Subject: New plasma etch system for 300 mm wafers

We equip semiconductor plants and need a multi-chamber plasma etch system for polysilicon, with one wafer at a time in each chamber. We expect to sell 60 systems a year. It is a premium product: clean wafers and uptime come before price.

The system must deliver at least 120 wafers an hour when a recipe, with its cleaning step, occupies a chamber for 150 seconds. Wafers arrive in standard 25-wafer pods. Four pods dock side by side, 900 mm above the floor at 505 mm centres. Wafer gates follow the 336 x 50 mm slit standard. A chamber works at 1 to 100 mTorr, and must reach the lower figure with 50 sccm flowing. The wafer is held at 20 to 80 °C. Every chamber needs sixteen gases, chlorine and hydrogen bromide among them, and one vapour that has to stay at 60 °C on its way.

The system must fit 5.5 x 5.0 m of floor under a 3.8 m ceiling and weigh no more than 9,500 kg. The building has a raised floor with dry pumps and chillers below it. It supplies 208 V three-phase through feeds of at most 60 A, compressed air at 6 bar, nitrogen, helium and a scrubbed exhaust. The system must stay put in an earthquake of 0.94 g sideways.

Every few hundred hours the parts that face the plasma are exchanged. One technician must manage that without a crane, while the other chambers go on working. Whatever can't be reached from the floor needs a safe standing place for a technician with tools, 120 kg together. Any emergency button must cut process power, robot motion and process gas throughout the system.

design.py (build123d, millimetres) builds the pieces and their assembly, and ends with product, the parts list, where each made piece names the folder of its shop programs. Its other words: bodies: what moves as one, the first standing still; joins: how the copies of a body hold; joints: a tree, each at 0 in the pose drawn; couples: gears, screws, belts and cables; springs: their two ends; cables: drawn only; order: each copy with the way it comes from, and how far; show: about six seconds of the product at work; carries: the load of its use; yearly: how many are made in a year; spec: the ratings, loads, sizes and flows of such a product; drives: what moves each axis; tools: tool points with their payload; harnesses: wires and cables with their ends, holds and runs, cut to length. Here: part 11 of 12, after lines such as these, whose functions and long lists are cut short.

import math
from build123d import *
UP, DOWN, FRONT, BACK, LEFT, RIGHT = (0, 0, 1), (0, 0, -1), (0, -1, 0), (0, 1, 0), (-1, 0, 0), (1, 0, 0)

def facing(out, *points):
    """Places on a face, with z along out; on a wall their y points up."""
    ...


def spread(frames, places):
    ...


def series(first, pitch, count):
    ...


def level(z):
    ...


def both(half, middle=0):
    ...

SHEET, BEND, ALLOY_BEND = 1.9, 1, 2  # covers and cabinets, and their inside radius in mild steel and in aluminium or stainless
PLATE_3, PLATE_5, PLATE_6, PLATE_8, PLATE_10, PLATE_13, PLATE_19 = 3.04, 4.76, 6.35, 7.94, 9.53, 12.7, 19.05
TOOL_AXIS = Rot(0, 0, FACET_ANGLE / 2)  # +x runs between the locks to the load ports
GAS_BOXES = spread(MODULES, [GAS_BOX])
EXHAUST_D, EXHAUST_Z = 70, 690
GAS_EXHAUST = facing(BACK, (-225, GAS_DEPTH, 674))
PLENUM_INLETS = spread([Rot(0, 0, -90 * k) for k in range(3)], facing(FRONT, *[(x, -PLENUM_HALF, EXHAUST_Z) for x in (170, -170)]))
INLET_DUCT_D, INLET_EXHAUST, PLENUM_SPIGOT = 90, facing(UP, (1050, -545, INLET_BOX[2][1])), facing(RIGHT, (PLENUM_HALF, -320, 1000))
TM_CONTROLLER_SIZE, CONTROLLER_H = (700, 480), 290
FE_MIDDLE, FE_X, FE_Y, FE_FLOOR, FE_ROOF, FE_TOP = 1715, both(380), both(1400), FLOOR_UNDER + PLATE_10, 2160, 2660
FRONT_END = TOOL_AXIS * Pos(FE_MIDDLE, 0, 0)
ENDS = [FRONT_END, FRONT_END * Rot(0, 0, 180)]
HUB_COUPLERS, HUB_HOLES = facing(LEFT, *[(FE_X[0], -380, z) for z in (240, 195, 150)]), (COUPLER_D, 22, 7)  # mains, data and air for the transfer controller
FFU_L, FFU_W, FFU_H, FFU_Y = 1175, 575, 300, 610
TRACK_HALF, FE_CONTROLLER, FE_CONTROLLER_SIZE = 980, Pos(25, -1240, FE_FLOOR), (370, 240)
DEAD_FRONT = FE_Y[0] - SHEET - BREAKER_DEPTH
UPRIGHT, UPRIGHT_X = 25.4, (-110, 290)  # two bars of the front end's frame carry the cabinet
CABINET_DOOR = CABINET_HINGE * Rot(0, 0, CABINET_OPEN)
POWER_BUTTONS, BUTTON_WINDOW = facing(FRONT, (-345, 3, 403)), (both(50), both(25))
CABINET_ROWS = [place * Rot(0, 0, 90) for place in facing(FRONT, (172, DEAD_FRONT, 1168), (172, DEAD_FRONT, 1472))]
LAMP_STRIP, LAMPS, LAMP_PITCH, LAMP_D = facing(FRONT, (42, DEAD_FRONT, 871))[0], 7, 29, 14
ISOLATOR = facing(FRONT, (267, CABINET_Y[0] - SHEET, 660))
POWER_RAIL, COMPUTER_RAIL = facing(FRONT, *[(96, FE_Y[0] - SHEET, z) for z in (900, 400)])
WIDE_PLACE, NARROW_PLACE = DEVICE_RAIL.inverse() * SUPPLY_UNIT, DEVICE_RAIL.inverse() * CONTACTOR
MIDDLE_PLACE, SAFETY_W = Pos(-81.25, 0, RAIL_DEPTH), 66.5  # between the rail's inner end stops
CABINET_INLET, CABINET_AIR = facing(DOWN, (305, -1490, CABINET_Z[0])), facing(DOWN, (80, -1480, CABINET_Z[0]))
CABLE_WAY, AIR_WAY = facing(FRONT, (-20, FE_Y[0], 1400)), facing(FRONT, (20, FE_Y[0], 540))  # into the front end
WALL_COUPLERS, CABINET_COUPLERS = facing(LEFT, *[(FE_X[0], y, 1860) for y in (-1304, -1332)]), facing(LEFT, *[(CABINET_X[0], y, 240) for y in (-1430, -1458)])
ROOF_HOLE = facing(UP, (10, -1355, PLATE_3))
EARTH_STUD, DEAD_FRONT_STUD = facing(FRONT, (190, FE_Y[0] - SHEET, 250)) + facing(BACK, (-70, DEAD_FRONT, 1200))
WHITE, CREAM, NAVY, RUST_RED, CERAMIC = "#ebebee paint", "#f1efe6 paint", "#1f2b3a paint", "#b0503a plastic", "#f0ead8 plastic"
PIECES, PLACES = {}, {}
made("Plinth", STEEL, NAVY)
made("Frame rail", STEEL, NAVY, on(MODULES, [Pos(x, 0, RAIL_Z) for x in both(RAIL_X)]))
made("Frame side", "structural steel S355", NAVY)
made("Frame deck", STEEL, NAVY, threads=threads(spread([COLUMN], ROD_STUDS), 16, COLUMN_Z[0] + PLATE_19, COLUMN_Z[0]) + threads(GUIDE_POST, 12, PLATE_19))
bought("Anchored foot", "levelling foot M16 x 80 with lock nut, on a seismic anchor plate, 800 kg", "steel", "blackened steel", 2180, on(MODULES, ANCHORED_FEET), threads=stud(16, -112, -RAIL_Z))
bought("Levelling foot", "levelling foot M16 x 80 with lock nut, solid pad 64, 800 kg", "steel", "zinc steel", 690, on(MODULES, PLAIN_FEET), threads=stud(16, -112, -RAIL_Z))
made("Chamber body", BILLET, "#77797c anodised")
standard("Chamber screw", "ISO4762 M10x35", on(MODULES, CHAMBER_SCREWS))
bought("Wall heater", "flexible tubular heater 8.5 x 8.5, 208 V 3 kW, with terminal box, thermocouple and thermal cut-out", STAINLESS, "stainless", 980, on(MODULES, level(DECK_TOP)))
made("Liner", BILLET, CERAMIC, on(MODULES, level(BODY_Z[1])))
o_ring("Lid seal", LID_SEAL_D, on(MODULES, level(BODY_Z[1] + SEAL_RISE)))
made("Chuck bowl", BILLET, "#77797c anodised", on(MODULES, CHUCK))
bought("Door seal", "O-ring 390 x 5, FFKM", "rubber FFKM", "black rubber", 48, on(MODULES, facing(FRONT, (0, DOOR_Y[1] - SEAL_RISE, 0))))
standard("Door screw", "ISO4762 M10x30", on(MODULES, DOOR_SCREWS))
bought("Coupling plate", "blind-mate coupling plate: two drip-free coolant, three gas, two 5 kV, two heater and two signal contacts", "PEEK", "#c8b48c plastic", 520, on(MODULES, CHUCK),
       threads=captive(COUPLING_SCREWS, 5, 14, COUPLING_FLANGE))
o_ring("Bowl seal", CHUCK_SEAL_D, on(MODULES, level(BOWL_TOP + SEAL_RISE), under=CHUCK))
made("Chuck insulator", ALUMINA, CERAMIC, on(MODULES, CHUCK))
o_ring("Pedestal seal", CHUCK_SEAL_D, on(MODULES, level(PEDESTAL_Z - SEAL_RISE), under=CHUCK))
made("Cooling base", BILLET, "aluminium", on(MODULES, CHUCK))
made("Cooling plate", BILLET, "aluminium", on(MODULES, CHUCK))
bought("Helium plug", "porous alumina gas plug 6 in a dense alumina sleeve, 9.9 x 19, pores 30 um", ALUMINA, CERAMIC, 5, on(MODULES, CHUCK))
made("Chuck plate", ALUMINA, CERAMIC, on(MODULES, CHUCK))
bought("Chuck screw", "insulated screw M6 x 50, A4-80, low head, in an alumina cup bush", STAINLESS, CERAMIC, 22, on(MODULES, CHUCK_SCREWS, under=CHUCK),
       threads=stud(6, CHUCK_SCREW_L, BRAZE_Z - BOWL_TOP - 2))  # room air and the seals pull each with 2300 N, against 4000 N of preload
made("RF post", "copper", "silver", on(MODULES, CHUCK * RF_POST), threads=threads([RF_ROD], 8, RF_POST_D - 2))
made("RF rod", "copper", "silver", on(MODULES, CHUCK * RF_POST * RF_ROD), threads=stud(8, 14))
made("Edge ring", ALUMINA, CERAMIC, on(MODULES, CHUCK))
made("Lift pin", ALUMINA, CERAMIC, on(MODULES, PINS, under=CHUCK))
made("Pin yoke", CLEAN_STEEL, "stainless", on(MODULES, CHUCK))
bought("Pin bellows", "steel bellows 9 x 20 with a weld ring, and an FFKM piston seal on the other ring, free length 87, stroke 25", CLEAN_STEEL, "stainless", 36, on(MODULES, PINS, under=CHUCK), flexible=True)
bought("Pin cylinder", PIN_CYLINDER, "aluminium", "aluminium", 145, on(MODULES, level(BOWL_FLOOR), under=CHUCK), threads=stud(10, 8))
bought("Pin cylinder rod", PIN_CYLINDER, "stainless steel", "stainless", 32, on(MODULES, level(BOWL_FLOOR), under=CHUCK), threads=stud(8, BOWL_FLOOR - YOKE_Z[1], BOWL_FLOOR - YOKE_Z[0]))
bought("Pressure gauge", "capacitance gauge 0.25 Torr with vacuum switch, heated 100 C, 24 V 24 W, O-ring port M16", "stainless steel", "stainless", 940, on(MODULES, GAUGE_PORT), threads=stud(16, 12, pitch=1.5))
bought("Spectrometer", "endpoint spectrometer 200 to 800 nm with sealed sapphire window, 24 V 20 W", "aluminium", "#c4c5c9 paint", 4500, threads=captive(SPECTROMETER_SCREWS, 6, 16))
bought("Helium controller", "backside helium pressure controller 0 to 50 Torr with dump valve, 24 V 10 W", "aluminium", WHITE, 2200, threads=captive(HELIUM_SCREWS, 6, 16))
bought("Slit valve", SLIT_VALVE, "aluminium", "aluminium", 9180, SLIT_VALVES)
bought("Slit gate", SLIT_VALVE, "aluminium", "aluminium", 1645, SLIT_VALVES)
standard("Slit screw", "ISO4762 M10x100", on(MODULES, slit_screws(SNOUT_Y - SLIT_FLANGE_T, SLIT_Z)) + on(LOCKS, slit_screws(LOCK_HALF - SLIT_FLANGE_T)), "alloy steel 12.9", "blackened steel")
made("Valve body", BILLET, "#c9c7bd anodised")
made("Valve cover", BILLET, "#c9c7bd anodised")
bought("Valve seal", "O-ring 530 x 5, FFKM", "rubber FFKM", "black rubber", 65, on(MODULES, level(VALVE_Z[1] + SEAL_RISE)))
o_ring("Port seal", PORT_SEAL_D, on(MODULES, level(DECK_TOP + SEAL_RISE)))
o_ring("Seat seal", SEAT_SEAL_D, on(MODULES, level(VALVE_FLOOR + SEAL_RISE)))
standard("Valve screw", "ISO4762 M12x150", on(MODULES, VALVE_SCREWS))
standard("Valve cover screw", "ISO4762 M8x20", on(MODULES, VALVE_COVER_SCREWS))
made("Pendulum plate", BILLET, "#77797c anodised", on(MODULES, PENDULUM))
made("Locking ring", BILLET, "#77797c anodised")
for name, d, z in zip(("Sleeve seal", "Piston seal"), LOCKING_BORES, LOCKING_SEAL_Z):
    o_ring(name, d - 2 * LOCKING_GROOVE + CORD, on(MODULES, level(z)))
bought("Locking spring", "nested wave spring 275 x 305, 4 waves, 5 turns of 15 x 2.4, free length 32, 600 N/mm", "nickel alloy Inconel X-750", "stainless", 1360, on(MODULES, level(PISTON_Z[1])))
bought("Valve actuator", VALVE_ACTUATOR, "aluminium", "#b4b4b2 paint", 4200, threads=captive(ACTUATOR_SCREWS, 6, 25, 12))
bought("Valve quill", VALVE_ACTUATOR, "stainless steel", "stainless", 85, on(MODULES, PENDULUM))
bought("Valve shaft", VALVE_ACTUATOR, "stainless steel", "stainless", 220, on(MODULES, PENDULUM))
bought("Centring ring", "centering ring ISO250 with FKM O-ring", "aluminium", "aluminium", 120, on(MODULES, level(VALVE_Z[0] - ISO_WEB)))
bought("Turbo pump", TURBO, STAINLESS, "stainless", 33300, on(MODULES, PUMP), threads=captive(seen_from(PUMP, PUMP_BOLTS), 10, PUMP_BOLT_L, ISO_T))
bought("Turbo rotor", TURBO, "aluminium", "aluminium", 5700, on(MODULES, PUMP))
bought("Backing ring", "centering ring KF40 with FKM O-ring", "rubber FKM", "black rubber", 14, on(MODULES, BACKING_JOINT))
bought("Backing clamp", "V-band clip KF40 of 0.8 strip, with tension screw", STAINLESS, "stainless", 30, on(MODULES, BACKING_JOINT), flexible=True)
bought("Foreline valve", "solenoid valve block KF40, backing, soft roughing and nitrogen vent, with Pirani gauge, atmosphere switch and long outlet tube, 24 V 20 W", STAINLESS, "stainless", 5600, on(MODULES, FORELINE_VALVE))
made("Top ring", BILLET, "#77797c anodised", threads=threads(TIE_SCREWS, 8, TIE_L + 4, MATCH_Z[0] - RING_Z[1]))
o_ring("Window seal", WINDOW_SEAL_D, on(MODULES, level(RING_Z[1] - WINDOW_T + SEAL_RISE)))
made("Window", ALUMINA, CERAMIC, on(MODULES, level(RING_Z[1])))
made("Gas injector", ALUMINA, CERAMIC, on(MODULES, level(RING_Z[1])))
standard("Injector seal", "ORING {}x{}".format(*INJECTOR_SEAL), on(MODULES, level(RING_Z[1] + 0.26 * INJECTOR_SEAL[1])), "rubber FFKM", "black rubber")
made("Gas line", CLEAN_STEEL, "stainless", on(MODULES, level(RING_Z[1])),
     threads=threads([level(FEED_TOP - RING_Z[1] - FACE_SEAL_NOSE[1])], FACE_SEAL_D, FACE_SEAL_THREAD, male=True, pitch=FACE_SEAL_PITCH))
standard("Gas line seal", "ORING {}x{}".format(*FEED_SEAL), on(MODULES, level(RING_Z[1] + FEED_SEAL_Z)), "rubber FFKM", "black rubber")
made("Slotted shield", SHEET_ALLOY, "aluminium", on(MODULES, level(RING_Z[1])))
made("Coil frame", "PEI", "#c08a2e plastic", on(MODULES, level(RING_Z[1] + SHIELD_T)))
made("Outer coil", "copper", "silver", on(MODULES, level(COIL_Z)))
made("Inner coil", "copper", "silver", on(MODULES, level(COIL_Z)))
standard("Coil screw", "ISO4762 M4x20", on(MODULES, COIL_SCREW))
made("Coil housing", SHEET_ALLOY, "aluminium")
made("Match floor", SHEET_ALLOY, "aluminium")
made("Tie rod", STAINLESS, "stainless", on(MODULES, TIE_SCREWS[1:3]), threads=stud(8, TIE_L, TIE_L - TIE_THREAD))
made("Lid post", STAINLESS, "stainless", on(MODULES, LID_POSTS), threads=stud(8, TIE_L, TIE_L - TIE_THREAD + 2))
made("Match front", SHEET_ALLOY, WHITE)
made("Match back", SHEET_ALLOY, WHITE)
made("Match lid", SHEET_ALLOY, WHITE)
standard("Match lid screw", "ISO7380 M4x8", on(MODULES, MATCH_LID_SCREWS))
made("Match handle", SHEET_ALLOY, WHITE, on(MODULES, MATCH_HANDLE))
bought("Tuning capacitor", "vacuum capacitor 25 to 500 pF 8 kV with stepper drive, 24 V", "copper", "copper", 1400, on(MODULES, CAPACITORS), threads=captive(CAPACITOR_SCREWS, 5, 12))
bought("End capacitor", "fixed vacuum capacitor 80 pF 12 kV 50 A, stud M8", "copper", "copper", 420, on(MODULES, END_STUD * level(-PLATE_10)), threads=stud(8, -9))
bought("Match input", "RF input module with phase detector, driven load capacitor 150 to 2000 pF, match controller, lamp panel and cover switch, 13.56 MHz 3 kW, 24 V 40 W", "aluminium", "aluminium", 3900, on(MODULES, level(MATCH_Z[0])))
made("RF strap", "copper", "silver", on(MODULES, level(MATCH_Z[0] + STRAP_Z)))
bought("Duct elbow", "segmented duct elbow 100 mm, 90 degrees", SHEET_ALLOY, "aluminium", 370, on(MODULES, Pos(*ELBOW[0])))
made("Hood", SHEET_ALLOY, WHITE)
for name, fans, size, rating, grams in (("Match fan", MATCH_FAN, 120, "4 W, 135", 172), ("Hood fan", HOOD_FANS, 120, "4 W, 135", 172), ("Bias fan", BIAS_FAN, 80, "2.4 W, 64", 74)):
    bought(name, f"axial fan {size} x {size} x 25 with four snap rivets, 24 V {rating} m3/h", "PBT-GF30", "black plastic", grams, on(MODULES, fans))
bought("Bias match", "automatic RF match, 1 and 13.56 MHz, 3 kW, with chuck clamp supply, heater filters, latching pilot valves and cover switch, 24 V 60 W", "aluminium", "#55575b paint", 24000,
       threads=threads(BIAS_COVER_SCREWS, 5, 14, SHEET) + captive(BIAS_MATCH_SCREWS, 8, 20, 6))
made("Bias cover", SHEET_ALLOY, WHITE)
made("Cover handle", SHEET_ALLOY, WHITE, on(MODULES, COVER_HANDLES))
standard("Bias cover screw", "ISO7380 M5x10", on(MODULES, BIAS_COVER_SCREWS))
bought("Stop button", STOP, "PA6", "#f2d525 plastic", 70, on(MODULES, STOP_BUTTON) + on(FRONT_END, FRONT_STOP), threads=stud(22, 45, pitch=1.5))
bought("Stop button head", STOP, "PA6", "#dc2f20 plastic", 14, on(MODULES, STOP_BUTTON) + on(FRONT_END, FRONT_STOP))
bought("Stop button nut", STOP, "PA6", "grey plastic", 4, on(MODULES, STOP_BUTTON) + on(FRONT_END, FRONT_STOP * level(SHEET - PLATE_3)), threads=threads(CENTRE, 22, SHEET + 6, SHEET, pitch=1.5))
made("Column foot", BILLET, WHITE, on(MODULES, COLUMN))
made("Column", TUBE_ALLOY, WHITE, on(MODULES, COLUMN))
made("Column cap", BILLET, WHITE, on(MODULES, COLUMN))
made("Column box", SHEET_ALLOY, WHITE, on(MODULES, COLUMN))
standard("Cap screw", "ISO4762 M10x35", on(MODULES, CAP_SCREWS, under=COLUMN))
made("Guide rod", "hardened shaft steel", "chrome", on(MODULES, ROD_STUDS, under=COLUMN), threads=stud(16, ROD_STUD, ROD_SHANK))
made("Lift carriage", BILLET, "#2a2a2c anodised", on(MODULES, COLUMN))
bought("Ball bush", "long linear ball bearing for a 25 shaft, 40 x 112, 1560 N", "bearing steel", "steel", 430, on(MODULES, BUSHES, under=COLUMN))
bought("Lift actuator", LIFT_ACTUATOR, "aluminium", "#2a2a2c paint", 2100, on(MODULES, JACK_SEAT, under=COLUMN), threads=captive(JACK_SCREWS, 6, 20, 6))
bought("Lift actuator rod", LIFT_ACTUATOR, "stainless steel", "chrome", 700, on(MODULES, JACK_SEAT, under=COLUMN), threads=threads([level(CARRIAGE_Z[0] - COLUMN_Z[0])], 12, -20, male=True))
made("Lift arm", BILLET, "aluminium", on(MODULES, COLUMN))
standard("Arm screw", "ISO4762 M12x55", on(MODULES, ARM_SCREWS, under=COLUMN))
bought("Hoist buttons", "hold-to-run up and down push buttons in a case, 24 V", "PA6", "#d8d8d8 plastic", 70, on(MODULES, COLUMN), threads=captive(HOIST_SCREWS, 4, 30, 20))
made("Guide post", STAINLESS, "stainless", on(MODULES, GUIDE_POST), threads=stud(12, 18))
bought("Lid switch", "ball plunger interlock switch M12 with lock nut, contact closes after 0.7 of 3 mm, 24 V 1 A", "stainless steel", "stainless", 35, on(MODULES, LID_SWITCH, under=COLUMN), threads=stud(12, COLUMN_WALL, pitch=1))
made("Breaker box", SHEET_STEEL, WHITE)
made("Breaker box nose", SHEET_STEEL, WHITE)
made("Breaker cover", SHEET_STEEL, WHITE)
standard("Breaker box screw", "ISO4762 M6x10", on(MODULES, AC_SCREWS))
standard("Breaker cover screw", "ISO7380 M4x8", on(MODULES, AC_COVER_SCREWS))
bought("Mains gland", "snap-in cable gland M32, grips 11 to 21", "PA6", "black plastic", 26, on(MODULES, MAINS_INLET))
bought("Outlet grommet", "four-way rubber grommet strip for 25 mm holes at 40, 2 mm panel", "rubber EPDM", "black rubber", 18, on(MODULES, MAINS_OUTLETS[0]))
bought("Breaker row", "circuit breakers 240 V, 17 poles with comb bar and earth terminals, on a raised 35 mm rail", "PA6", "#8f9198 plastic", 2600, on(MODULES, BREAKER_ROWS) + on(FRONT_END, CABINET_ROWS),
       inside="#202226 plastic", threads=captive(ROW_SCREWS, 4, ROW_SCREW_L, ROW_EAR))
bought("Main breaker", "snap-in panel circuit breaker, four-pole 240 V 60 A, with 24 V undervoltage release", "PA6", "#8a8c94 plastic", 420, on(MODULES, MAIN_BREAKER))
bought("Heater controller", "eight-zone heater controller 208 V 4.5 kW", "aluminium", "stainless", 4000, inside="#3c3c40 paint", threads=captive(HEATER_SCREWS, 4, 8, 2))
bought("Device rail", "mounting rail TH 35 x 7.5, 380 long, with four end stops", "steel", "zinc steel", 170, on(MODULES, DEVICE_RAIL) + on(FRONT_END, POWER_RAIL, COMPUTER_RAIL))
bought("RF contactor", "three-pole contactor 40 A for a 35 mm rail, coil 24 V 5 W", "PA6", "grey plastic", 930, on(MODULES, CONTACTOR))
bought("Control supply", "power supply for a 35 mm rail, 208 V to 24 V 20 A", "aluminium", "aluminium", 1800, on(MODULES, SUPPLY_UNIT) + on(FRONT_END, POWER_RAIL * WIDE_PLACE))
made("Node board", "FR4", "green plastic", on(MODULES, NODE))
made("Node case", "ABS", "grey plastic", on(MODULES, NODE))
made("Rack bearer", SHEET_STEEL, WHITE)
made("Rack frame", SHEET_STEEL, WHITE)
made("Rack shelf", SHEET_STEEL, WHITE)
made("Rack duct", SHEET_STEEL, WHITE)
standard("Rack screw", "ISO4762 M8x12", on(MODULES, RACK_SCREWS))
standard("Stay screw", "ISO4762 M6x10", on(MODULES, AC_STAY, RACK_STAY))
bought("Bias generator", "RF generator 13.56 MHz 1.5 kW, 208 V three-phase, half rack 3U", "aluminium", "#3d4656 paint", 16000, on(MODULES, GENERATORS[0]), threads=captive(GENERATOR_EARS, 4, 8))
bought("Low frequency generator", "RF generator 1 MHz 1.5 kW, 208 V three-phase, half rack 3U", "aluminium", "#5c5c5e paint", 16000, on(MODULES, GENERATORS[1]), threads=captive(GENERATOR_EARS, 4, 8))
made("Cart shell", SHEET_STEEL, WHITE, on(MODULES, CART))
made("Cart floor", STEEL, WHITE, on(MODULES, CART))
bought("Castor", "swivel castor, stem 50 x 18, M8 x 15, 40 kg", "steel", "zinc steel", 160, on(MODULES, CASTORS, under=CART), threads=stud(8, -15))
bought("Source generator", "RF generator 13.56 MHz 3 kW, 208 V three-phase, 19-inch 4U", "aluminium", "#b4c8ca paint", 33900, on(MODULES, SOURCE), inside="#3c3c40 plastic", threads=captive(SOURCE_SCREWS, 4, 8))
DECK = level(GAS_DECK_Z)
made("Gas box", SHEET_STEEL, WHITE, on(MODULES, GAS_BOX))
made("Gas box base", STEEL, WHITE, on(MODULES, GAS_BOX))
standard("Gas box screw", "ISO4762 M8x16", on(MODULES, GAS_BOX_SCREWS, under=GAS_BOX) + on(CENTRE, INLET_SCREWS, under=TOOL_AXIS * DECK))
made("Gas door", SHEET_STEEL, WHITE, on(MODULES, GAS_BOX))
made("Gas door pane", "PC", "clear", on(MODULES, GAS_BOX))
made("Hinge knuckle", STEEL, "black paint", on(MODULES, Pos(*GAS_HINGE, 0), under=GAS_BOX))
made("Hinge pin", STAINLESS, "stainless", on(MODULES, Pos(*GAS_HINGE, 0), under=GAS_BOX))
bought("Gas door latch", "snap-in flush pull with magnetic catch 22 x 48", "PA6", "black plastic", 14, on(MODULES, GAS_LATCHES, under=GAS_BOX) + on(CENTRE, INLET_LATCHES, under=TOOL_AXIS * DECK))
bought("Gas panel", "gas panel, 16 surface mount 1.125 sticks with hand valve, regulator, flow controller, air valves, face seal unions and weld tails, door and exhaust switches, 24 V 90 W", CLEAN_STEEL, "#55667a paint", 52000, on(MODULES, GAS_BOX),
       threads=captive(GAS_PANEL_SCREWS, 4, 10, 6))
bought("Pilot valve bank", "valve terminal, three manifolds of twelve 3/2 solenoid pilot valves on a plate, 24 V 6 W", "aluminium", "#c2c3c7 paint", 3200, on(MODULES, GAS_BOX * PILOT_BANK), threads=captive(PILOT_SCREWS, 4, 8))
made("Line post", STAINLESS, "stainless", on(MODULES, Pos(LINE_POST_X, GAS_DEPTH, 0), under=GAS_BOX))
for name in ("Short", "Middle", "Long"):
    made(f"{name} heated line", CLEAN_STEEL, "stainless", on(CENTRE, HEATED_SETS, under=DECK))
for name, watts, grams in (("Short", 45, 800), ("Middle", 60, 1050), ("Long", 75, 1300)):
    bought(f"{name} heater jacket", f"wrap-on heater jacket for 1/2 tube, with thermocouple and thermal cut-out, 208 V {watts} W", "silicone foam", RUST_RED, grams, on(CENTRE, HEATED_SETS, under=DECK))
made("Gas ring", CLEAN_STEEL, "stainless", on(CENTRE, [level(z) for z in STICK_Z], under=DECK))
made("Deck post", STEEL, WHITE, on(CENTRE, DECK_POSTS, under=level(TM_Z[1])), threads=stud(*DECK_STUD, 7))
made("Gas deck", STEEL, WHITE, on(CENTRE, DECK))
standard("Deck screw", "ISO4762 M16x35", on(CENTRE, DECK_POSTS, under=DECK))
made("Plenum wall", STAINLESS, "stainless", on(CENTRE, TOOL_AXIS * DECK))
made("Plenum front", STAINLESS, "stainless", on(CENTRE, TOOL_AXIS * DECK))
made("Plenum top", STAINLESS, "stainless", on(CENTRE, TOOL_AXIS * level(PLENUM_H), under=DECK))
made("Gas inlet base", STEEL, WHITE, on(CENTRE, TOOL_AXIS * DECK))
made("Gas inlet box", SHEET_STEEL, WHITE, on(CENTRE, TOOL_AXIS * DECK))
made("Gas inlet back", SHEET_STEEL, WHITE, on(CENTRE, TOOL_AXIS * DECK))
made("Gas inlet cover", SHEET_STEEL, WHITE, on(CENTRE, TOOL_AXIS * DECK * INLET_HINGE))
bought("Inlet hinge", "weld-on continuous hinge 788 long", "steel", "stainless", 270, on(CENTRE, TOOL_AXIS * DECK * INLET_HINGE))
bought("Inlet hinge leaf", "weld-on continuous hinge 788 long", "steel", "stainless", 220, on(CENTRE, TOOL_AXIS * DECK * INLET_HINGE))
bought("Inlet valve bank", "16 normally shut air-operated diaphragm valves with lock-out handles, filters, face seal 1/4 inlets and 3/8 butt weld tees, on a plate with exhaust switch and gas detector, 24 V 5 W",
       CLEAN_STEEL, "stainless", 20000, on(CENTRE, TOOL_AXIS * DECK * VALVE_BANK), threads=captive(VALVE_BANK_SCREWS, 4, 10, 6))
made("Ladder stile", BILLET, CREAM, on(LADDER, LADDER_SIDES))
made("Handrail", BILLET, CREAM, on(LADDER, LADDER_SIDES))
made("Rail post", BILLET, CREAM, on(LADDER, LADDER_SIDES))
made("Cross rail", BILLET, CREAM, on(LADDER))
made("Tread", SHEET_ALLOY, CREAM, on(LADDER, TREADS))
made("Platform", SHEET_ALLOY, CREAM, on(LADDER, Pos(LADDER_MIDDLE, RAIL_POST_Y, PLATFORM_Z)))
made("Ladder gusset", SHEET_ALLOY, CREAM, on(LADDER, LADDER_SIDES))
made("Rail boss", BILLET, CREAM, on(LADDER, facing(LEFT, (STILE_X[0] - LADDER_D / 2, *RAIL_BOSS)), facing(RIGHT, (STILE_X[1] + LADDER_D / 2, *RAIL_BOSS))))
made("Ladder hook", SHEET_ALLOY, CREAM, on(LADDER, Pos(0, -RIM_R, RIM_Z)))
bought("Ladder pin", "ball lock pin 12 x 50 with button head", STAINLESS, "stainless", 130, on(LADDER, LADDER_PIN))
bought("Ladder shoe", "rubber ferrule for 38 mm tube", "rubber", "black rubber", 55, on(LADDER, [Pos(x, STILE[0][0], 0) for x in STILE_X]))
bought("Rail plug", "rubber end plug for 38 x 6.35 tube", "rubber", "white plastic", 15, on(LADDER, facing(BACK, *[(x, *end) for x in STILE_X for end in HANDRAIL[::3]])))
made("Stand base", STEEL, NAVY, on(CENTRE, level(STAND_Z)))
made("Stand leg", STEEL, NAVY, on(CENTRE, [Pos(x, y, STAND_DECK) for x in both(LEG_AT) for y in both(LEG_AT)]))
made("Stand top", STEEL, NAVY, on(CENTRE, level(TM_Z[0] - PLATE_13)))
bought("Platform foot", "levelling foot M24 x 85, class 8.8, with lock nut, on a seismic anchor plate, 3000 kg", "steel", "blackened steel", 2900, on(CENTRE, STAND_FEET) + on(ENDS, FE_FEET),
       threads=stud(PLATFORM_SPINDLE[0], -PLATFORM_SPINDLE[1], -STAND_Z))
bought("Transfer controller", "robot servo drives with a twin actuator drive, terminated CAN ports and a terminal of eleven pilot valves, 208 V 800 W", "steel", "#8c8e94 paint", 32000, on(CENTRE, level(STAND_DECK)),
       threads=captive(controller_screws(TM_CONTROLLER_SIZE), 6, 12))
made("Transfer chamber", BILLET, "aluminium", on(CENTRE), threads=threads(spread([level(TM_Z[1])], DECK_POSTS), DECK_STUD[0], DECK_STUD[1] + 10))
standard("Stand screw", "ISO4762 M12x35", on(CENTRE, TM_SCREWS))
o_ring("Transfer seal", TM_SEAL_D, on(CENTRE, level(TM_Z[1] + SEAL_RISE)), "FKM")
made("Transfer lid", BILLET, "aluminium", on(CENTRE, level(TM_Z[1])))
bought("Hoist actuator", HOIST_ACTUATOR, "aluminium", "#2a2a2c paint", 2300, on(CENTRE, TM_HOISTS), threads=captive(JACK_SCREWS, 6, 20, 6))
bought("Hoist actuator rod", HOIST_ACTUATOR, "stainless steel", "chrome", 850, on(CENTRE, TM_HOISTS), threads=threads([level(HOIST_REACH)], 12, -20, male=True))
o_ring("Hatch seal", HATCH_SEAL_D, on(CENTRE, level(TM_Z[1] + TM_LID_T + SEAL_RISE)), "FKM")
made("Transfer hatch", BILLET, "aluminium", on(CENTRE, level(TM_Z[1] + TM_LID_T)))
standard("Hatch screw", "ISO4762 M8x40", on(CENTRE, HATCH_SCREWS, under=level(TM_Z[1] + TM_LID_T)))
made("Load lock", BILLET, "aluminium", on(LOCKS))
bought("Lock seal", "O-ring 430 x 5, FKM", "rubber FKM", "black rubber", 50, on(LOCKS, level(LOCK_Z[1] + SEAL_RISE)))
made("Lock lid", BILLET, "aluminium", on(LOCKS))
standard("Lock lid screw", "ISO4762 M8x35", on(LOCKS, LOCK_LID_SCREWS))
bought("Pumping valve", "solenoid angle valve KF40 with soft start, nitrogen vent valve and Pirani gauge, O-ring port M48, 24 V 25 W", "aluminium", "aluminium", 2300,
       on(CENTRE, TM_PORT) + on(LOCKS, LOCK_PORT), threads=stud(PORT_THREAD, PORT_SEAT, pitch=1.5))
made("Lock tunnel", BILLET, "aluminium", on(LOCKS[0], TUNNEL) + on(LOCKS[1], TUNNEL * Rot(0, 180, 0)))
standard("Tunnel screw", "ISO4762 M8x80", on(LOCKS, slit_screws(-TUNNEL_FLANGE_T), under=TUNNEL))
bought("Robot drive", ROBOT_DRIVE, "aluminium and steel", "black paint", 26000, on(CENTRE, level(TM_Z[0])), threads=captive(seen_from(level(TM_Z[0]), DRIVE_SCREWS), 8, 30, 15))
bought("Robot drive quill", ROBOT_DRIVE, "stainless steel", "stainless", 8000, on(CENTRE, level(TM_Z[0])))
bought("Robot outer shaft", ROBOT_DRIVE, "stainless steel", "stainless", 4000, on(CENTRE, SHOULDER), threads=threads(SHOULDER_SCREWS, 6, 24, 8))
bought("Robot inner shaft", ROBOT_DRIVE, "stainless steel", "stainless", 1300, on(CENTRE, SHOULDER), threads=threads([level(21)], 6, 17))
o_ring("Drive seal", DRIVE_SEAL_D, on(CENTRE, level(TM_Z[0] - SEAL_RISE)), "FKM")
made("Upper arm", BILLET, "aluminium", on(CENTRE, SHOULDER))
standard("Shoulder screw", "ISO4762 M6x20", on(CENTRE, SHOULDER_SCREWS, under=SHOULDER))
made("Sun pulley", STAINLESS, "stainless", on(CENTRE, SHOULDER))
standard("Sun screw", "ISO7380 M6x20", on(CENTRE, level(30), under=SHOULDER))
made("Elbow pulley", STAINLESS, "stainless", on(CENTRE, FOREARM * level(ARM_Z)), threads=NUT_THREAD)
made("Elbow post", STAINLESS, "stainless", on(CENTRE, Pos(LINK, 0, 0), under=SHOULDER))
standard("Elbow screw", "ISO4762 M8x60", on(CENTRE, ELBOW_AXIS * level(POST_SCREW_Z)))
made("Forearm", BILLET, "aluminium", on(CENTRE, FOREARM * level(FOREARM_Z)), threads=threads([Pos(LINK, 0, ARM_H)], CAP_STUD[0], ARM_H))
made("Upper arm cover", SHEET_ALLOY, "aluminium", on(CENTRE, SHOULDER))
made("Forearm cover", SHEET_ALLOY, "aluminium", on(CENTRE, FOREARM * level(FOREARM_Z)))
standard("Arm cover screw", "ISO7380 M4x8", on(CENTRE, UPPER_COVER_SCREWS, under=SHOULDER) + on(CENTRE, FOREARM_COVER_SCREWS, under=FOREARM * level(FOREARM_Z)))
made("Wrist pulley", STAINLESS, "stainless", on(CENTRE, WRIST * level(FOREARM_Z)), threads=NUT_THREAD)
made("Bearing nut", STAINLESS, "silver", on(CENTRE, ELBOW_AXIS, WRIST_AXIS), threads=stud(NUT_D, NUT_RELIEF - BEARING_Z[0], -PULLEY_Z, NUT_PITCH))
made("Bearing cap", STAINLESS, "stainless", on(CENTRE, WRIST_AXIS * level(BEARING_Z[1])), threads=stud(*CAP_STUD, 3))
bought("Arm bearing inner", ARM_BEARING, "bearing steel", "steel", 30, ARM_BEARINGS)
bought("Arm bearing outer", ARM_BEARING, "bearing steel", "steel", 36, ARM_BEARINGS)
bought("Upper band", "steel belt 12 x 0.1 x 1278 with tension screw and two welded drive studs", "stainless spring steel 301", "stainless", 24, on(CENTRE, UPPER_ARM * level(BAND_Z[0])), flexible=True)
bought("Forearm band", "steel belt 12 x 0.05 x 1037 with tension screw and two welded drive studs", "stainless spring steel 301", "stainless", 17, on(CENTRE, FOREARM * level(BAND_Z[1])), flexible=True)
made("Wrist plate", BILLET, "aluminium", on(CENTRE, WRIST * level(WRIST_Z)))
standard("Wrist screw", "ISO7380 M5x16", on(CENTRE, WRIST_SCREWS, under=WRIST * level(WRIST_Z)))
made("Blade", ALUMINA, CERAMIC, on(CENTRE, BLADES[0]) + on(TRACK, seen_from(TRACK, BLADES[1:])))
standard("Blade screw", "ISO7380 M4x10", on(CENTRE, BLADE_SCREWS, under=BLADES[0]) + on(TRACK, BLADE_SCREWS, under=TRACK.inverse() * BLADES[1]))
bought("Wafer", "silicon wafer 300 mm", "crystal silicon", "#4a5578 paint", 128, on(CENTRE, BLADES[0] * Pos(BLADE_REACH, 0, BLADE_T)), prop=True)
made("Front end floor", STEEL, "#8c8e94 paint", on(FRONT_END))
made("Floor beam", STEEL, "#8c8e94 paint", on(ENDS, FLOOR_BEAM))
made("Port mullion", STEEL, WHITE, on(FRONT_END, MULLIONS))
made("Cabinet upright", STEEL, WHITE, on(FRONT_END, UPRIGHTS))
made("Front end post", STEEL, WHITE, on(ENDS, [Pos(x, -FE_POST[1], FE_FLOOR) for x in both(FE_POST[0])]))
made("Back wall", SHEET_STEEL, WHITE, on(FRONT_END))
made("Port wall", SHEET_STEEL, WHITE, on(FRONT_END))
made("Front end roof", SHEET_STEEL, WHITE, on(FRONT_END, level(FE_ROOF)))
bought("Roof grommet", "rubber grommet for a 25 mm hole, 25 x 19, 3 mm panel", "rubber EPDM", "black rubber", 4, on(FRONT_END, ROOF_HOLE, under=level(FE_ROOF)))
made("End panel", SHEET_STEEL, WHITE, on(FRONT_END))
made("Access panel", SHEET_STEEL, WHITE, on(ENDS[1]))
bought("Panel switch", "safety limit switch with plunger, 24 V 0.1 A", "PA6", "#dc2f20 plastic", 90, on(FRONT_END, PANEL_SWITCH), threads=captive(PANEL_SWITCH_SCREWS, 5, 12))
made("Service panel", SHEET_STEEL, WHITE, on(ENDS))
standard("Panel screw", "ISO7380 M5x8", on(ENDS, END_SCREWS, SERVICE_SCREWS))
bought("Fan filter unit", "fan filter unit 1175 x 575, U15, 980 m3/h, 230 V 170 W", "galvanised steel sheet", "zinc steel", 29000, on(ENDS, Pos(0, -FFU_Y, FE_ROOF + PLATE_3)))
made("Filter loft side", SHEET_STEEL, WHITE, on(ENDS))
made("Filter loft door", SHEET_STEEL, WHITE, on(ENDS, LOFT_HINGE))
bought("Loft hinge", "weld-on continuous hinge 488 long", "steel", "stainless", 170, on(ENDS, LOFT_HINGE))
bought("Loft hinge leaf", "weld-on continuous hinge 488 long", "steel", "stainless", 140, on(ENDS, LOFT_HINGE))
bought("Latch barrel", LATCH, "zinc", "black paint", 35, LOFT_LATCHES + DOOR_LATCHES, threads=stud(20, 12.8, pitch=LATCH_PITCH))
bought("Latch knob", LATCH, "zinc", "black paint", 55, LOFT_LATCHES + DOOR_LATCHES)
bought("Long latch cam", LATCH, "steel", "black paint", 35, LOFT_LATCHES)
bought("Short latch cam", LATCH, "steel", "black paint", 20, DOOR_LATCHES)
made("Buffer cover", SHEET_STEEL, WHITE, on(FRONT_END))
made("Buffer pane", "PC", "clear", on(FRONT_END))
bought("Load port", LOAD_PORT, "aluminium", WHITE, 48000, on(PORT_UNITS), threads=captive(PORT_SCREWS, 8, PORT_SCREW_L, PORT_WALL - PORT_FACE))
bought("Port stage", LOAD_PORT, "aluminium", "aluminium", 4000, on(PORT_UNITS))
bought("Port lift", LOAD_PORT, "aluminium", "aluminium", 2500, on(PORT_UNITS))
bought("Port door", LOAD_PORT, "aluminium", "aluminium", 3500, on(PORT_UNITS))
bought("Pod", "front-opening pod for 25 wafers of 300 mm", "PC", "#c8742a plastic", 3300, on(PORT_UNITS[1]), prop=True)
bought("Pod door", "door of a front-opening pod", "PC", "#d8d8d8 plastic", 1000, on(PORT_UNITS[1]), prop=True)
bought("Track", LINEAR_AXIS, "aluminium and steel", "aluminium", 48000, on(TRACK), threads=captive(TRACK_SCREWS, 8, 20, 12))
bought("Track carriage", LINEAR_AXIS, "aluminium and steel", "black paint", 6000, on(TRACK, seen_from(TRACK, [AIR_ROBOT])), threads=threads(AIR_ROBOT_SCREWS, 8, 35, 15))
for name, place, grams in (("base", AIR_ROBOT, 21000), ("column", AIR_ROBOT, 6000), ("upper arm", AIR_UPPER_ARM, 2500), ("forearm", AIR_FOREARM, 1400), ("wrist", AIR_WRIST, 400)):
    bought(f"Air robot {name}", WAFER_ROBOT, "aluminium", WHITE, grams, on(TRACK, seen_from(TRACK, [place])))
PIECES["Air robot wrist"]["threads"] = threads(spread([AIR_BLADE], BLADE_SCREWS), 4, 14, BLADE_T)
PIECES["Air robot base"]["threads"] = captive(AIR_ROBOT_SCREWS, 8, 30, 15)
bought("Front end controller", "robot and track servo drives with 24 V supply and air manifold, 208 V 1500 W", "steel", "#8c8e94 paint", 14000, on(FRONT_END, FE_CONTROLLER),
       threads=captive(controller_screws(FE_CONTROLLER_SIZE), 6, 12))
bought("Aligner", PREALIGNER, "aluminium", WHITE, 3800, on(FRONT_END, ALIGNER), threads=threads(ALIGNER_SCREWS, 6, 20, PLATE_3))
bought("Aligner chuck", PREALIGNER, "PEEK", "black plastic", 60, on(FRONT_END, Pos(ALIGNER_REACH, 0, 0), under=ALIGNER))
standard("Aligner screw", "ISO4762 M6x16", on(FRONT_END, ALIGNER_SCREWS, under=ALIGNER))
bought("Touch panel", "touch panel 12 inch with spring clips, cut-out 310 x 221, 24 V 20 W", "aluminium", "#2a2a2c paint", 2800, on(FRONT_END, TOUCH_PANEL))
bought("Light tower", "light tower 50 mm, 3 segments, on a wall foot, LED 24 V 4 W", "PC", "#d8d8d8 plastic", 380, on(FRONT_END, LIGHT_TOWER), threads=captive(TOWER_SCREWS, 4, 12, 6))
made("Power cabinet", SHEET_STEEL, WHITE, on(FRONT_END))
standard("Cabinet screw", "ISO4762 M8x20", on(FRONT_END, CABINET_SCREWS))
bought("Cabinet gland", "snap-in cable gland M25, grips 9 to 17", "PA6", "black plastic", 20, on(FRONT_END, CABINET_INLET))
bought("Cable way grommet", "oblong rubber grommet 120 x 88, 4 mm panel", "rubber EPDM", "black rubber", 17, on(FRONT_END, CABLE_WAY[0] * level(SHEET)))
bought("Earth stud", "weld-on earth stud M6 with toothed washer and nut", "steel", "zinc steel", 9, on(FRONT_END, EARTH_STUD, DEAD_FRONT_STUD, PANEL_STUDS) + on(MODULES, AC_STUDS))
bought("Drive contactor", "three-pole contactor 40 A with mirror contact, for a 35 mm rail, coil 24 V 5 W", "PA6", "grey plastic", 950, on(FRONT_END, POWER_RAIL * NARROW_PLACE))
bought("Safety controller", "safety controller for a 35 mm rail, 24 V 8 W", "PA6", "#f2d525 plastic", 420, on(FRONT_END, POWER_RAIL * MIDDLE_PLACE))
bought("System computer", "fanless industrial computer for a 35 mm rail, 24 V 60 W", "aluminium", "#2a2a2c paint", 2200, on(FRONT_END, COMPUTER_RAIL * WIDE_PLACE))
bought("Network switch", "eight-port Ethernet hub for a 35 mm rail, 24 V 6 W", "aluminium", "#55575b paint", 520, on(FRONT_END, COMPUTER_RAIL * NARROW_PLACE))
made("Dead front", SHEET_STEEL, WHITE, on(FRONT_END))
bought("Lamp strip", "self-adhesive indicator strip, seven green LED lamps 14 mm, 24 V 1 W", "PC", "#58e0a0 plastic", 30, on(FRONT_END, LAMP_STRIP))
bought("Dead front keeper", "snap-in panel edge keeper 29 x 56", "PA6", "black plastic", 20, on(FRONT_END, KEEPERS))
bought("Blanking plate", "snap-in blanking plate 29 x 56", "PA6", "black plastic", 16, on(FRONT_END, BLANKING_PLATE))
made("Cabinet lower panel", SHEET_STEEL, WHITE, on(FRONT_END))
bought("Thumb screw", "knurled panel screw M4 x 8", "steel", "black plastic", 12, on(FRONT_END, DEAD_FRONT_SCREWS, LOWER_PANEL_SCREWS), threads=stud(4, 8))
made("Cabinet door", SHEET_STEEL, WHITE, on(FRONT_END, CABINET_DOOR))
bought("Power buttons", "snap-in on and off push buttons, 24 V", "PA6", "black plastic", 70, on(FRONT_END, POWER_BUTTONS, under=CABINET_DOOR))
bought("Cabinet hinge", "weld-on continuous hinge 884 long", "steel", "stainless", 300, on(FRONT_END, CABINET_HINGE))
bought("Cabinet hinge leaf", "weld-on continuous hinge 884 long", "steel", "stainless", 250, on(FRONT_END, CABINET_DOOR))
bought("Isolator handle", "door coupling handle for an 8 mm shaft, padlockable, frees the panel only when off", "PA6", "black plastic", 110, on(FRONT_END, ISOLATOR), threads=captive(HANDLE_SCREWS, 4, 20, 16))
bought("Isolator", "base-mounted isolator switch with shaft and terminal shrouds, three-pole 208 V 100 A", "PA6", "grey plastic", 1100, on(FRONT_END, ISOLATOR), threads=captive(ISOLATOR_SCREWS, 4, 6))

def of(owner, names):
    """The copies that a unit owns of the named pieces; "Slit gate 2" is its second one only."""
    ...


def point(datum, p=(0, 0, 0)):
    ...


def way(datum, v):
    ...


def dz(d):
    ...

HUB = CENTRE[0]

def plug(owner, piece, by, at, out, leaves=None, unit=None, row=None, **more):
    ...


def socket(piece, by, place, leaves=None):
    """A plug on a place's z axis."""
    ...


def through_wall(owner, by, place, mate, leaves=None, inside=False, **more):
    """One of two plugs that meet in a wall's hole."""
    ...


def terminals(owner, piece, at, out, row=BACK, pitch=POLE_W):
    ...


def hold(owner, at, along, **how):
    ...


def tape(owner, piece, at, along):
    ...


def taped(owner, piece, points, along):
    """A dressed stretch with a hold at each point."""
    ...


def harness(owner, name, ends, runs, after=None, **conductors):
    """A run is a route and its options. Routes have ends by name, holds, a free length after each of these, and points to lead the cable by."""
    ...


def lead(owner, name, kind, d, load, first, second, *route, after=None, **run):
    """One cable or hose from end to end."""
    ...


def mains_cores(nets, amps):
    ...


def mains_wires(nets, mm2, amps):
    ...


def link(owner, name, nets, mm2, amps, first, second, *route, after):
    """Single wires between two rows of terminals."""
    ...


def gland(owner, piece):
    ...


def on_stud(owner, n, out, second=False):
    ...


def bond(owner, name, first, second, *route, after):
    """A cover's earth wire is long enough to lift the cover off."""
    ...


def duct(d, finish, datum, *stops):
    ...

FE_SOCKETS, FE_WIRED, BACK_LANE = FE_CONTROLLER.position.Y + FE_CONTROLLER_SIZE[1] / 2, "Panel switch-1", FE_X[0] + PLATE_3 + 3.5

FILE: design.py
def wire_cabinet(fe):
    y, wired, dressed = DEAD_FRONT + 31, of(fe, "Breaker row 2")[0], {"dressed": True}
    (left, right), rail, (inlet_x, inlet_y, _), (switch_x, _, switch_z) = both(42, CABINET_ROWS[0].position.X), POWER_RAIL.position.Z, CABINET_INLET[0].position, ISOLATOR[0].position
    narrow, middle = ((POWER_RAIL * place).position.X for place in (NARROW_PLACE, MIDDLE_PLACE))
    load, line = (lambda row, z, x=x, out=out: terminals(fe, f"Breaker row {row}", (x, y, z), out, UP) for x, out in ((left, LEFT), (right, RIGHT)))
    on_rail = lambda piece, x, z, depth=y + 20, on=rail: terminals(fe, piece, (x, depth, on + z), (0, 0, math.copysign(1, z)), RIGHT, 7.5)
    isolator = lambda side: terminals(fe, "Isolator", (switch_x, inlet_y, switch_z + 65 * side), dz(side), RIGHT, 20)
    split, earth, computers = hold(fe, (inlet_x, inlet_y, 190), UP), (EARTH_STUD * level(3)).position, COMPUTER_RAIL.position.Z
    harness(fe, "Cabinet feed", {"a": plug(fe, None, "open", (inlet_x, inlet_y, 0), UP), "b": isolator(-1), "earth": on_stud(fe, 1, RIGHT)},
            [(["a", 0, gland(fe, "Cabinet gland"), 0, split], {**dressed, "cover": "sleeve"}), ([split, 0, (inlet_x, inlet_y, 490), (switch_x, inlet_y, 520), "b"], dressed),
             ([split, 0, (inlet_x, inlet_y, earth.Z), (265, earth.Y - 3, earth.Z), "earth"], dressed)], wired, wires=[*mains_wires("L1 L2 L3", 6, 15), ["PE", "a.4", "earth.1", "6 mm2 green-yellow flex"]])
    link(fe, "Cabinet earth", "PE", 6, 0, on_stud(fe, 1, UP, True), line(1, 1025), (earth.X, earth.Y - 5, 295), (315, earth.Y - 5, 295), (315, earth.Y - 5, 500), (195, earth.Y - 5, 540), (195, earth.Y - 5, 780),
         (295, earth.Y - 5, 830), (295, y, 950), (295, y, 1025), after=wired)
    link(fe, "Cabinet row earth", "PE", 6, 0, line(1, 1300), line(2, 1332), (252, y, 1300), (252, y, 1332), after=wired)
    link(fe, "Isolator link", "L1 L2 L3", 6, 15, isolator(1), line(1, 1060), (switch_x, inlet_y, 790), (310, y, 815), (310, y, 1060), after=wired)
    link(fe, "Cabinet control feed", "L1 L2 PE", 1.5, 3, load(1, 1050), on_rail("Control supply", 75, 62, y), (75, y, 1050), after=wired)
    link(fe, "Drive contactor feed", "L1 L2 L3", 4, 11, load(1, 1110), on_rail("Drive contactor", narrow, 62.5), (narrow, y + 20, 1110), after=wired)
    link(fe, "Drive feed", "L1 L2 L3", 4, 11, on_rail("Drive contactor", narrow, -62.5), line(2, 1370),
         (narrow, y + 20, 760), (0, y + 60, 760), (310, y + 60, 760), (310, y + 60, 1200), (280, y, 1300), (280, y, 1370), after=wired)
    for name, nets, amps, first, second, z in (("Safety supply", ("+24V", "GND"), 0.5, on_rail("Control supply", 80, -62), on_rail("Safety controller", middle + 20, -50), 790),
                                               ("Computer supply", ("+24V", "GND"), 2.8, on_rail("Control supply", 150, -62), on_rail("System computer", 150, 62, on=computers), None),
                                               ("Network supply", ("+24V", "GND"), 0.3, on_rail("System computer", 80, 62, on=computers), on_rail("Network switch", narrow, 62, on=computers), 510),
                                               ("Drive coil", ("DRIVES_ON", "GND"), 0.2, on_rail("Safety controller", middle - 20, 50, y + 55), on_rail("Drive contactor", narrow, 62.5, y + 55), 1010)):
        corners = [(*tuple((fe.inverse() * Pos(*end["at"])).position)[:2], z) for end in (first, second) if z]
        harness(fe, name, {"a": first, "b": second}, [(["a", 0, *corners, "b"], {**dressed, "cover": "twisted"})], wired,
                wires=[[net, f"a.{k}", f"b.{k}", f"0.75 mm2 {colour}", amps] for k, (net, colour) in enumerate(zip(nets, ("red", "blue")), 1)])
    lead(fe, "Computer data", "blue Cat6", 5, 0, ("System computer", "RJ45", (150, y + 35, computers - 62), DOWN), ("Network switch", "RJ45", (narrow + 12, y + 8, computers - 62), DOWN),
         0, (150, y + 35, 255), (narrow + 12, y + 8, 255), after=wired, **dressed)

    bond(fe, "Dead front earth", load(1, DEAD_FRONT_STUD.position.Z), on_stud(fe, 2, RIGHT), 200, (30, y + 10, 1165), after=wired)
    bond(fe, "Lower panel earth", on_stud(fe, 3, DOWN), on_stud(fe, 4, DOWN), 270, after=wired)
    lamps = LAMP_STRIP * facing(FRONT, (5 * LAMP_PITCH, -10, -2.5))[0]
    lead(fe, "Lamp lead", "black 24 V cable", 3, 0.05, socket("Lamp strip", "lead", lamps), on_rail("Control supply", lamps.position.X, -62, y + 30), 190, after=wired)

    # The door's cable crosses the hinge over the dead front
    door = lambda x, z: (CABINET_DOOR * Pos(x, 8.5, z)).position
    rising, leaving = tape(fe, "Cabinet door", door(-200, 600), UP), tape(fe, "Cabinet door", door(-70, 866), way(CABINET_DOOR, RIGHT))
    top, rear = door(0, 866).Z, FE_Y[0] - SHEET - 3.5
    entering = tape(fe, "Power cabinet", (260, rear, top), LEFT)
    harness(fe, "Door buttons", {"a": ("Power buttons", "lead", (CABINET_DOOR * POWER_BUTTONS[0] * Pos(BUTTON_WINDOW[0][1], 0, -6)).position, way(CABINET_DOOR, RIGHT)), "b": on_rail("Safety controller", middle + 15, 50, y + 65)},
            [(["a", 0, door(-200, POWER_BUTTONS[0].position.Z), rising, 0, door(-200, 866), leaving], {**dressed, "cover": "white sleeve"}), ([leaving, 330, entering], {"cover": "spiral"}),
             ([entering, 0, (80, rear, top), *taped(fe, "Power cabinet", [(80, rear, z) for z in (1560, 1300)], DOWN), (80, rear, 1250), (middle + 15, y + 65, 1150), "b"], dressed)], wired,
            wires=[[net, f"a.{k}", f"b.{k}", f"0.5 mm2 {colour} flex", 0.1] for k, (net, colour) in enumerate((("+24V", "red"), ("ON", "black"), ("OFF", "white")), 1)])

    # Out through the cabinet's back, and along the end panel
    way_x, _, way_z = CABLE_WAY[0].position
    down = lambda x, z, along=DOWN, piece="End panel": hold(fe, (x, FE_Y[0] + SHEET + 4.5, z), along, by="tape", on=f"{piece}-1")
    through = lambda x, z: [(x + 20, y + 15, z), (x, FE_Y[0], way_z)]
    controller_top = lambda by, x: ("Front end controller", by, (x, -1320, FE_FLOOR + CONTROLLER_H), UP)
    lead(fe, "Front end mains", "black 3x1.5 cable", 8, mains_cores("L1 L2 PE", 7.2), load(2, 1440), controller_top("M23 6", way_x), 460, *through(way_x, 1440), down(way_x, 1200), 551, down(way_x, 650), 210, after=wired)
    lead(fe, "Transfer mains", "black 3x1.5 cable", 8, mains_cores("L2 L3 PE", 3.8), load(2, 1500), toward_hub("Transfer mains", "M23 6", 0), 520, *through(way_x - 30, 1490), down(way_x - 30, 1200),
         620, (UPRIGHT_X[0] + 20, -1358, 1050), (UPRIGHT_X[0] - 25, -1358, 950), down(-250, 650), 391, down(-250, 260), 480, *along_floor(0, 8), 365, after=wired)
    lead(fe, "Filter mains", "black 3x1.5 cable", 8, mains_cores("L1 L3 PE", 1.7), load(1, 1285), plug(fe, "Fan filter unit", "M17 4", (way_x + 30, -FFU_Y - FFU_L / 2, FE_ROOF + 150), FRONT),
         480, *through(way_x + 30, 1310), down(way_x + 30, 1600, UP), 451, down(way_x + 30, 2050, UP, "Service panel"), 330, (level(FE_ROOF) * ROOF_HOLE[0]).position, after=wired)
    lead(fe, "Filter link", "black mains cable", 8, 0.85, *[plug(end, "Fan filter unit", "M17 4", (0, -110, FE_ROOF + PLATE_3 + FFU_H), UP, BACK) for end in ENDS], 205)
    air = (CABINET_AIR[0] * level(-SHEET)).position
    lead(fe, "Cabinet air", "blue PU hose", 8, 0, ("Power cabinet", "fitting", air, UP), controller_top("fitting", 20), 650, (20, air.Y, 330), (20, air.Y, 480), AIR_WAY[0].position, after=wired)
    for k, (name, kind, by, inner) in enumerate((("Stop loop", "red signal cable", "M12 8", ("Safety controller", "M12 8", (middle - 15, y + 65, rail - 50), DOWN)),
                                                 ("Front end data", "blue Cat6", "M12 8", ("Network switch", "RJ45", (narrow + 12, y + 37, computers - 62), DOWN)))):
        x, outside, wall, coupler = -240 + 18 * k, FE_Y[0] - 4, WALL_COUPLERS[k], CABINET_COUPLERS[k]
        lead(fe, name, kind, 7, 0.1, through_wall(fe, by, wall, f"{name} riser.b", DOWN), through_wall(fe, by, coupler, f"{name} tail.a", UP),
             205 - 25 * k, (-425, -1400, 1770), tape(fe, "End panel", (-330, outside, 1745 + 10 * k), RIGHT), 185 + 22 * k, tape(fe, "End panel", (x, outside, 1610), DOWN),
             561, tape(fe, "End panel", (x, outside, 1050), DOWN), 561, tape(fe, "End panel", (x, outside, 490), DOWN), 262)
        lead(fe, f"{name} tail", kind, 5, 0.1, through_wall(fe, by, coupler, f"{name}.b", inside=True), inner, 0, (inner[2][0], coupler.position.Y, coupler.position.Z), after=wired, **dressed)
        x, lane, (_, top_y, top_z) = -100 - 30 * k, (-280 - 20 * k, FE_Y[0] + SHEET + 3), wall.position
        lead(fe, f"{name} riser", kind, 5, 0.1, controller_top(by, x), through_wall(fe, by, wall, f"{name}.a", inside=True), 0, (x, -1320, 520), (*lane, 600),
             *taped(fe, "End panel", [(*lane, z) for z in series(680, 300, 4)], UP), (*lane, top_z - 170), (lane[0], top_y, top_z - 60), (lane[0], top_y, top_z), after=wired, **dressed)


def toward_hub(name, by, lane):
    """The inner plug of a coupler in the back wall."""
    if by == "fitting":
        return socket("Back wall", by, HUB_COUPLERS[lane] * level(-PLATE_3) * Rot(180, 0, 0))
    return through_wall(FRONT_END, by, HUB_COUPLERS[lane], f"{name} tail.a", FRONT, inside=True)


def along_floor(lane, d):
    """Beside the track, toward the couplers in the back wall."""
    x, z = -250 - 25 * lane, FE_FLOOR + d / 2 + 0.5
    return tape(FRONT_END, "Front end floor", (x, -1000, z), BACK), 301, tape(FRONT_END, "Front end floor", (x, -700, z), BACK)


wire_cabinet(FRONT_END)
for lane, (name, kind, by, amps) in enumerate((("Hub link", "grey data and stop loop cable", "M12 8", 0.6), ("Hub air", "blue PU hose", "fitting", 0)), 1):
    lead(FRONT_END, name, kind, 8, amps, ("Front end controller", by, (FE_CONTROLLER.position.X - FE_CONTROLLER_SIZE[0] / 2, -1150 - 40 * lane, 180), LEFT), toward_hub(name, by, lane), 180 + 70 * lane, *along_floor(lane, 8), 320 + 30 * lane, after=FE_WIRED)
for lane, (name, kind, by, load, length) in enumerate((("Transfer mains", "black 3x1.5 cable", "M23 6", mains_cores("L2 L3 PE", 3.8), 960), ("Hub link", "grey data and stop loop cable", "M12 8", 0.6, 1015),
                                                       ("Hub air", "blue PU hose", "fitting", 0, 1110))):
    outer = socket("Back wall", by, HUB_COUPLERS[lane]) if by == "fitting" else through_wall(FRONT_END, by, HUB_COUPLERS[lane], f"{name}.b")
    lead(FRONT_END, f"{name} tail", kind, 8, load, outer, plug(HUB, "Transfer controller", by, (TM_CONTROLLER_SIZE[0] / 2, -30 - 45 * lane, 160), RIGHT), length)
lead(FRONT_END, "Air supply", "red rubber hose", 16, 0, socket("Power cabinet", "fitting", CABINET_AIR[0]), (None, "open", (64, -1711, 0), (0.96, 0, 0.28)), 700, (200, -1510, 14), (260, -1590, 9), (235, -1690, 20))  # from under the raised floor
duct(INLET_DUCT_D, WHITE, TOOL_AXIS * DECK, ("frame", PLENUM_SPIGOT[0].position, (1, -0.2, 0)), ("frame", (750, -480, 1030), (1, -0.3, -0.1)), ("frame", INLET_EXHAUST[0].position, DOWN))
for box, inlet in zip(GAS_BOXES, spread([TOOL_AXIS * DECK], PLENUM_INLETS)):  # each rises over the gas rings
    duct(EXHAUST_D, "aluminium", HUB, ("frame", point(box * GAS_EXHAUST[0]), way(box, (0, 1, 0.3))), ("frame", inlet.position, way(inlet, DOWN)))

product = {
    "name": "Six-chamber plasma etch system",
    "yearly": 60,

    "pieces": PIECES,
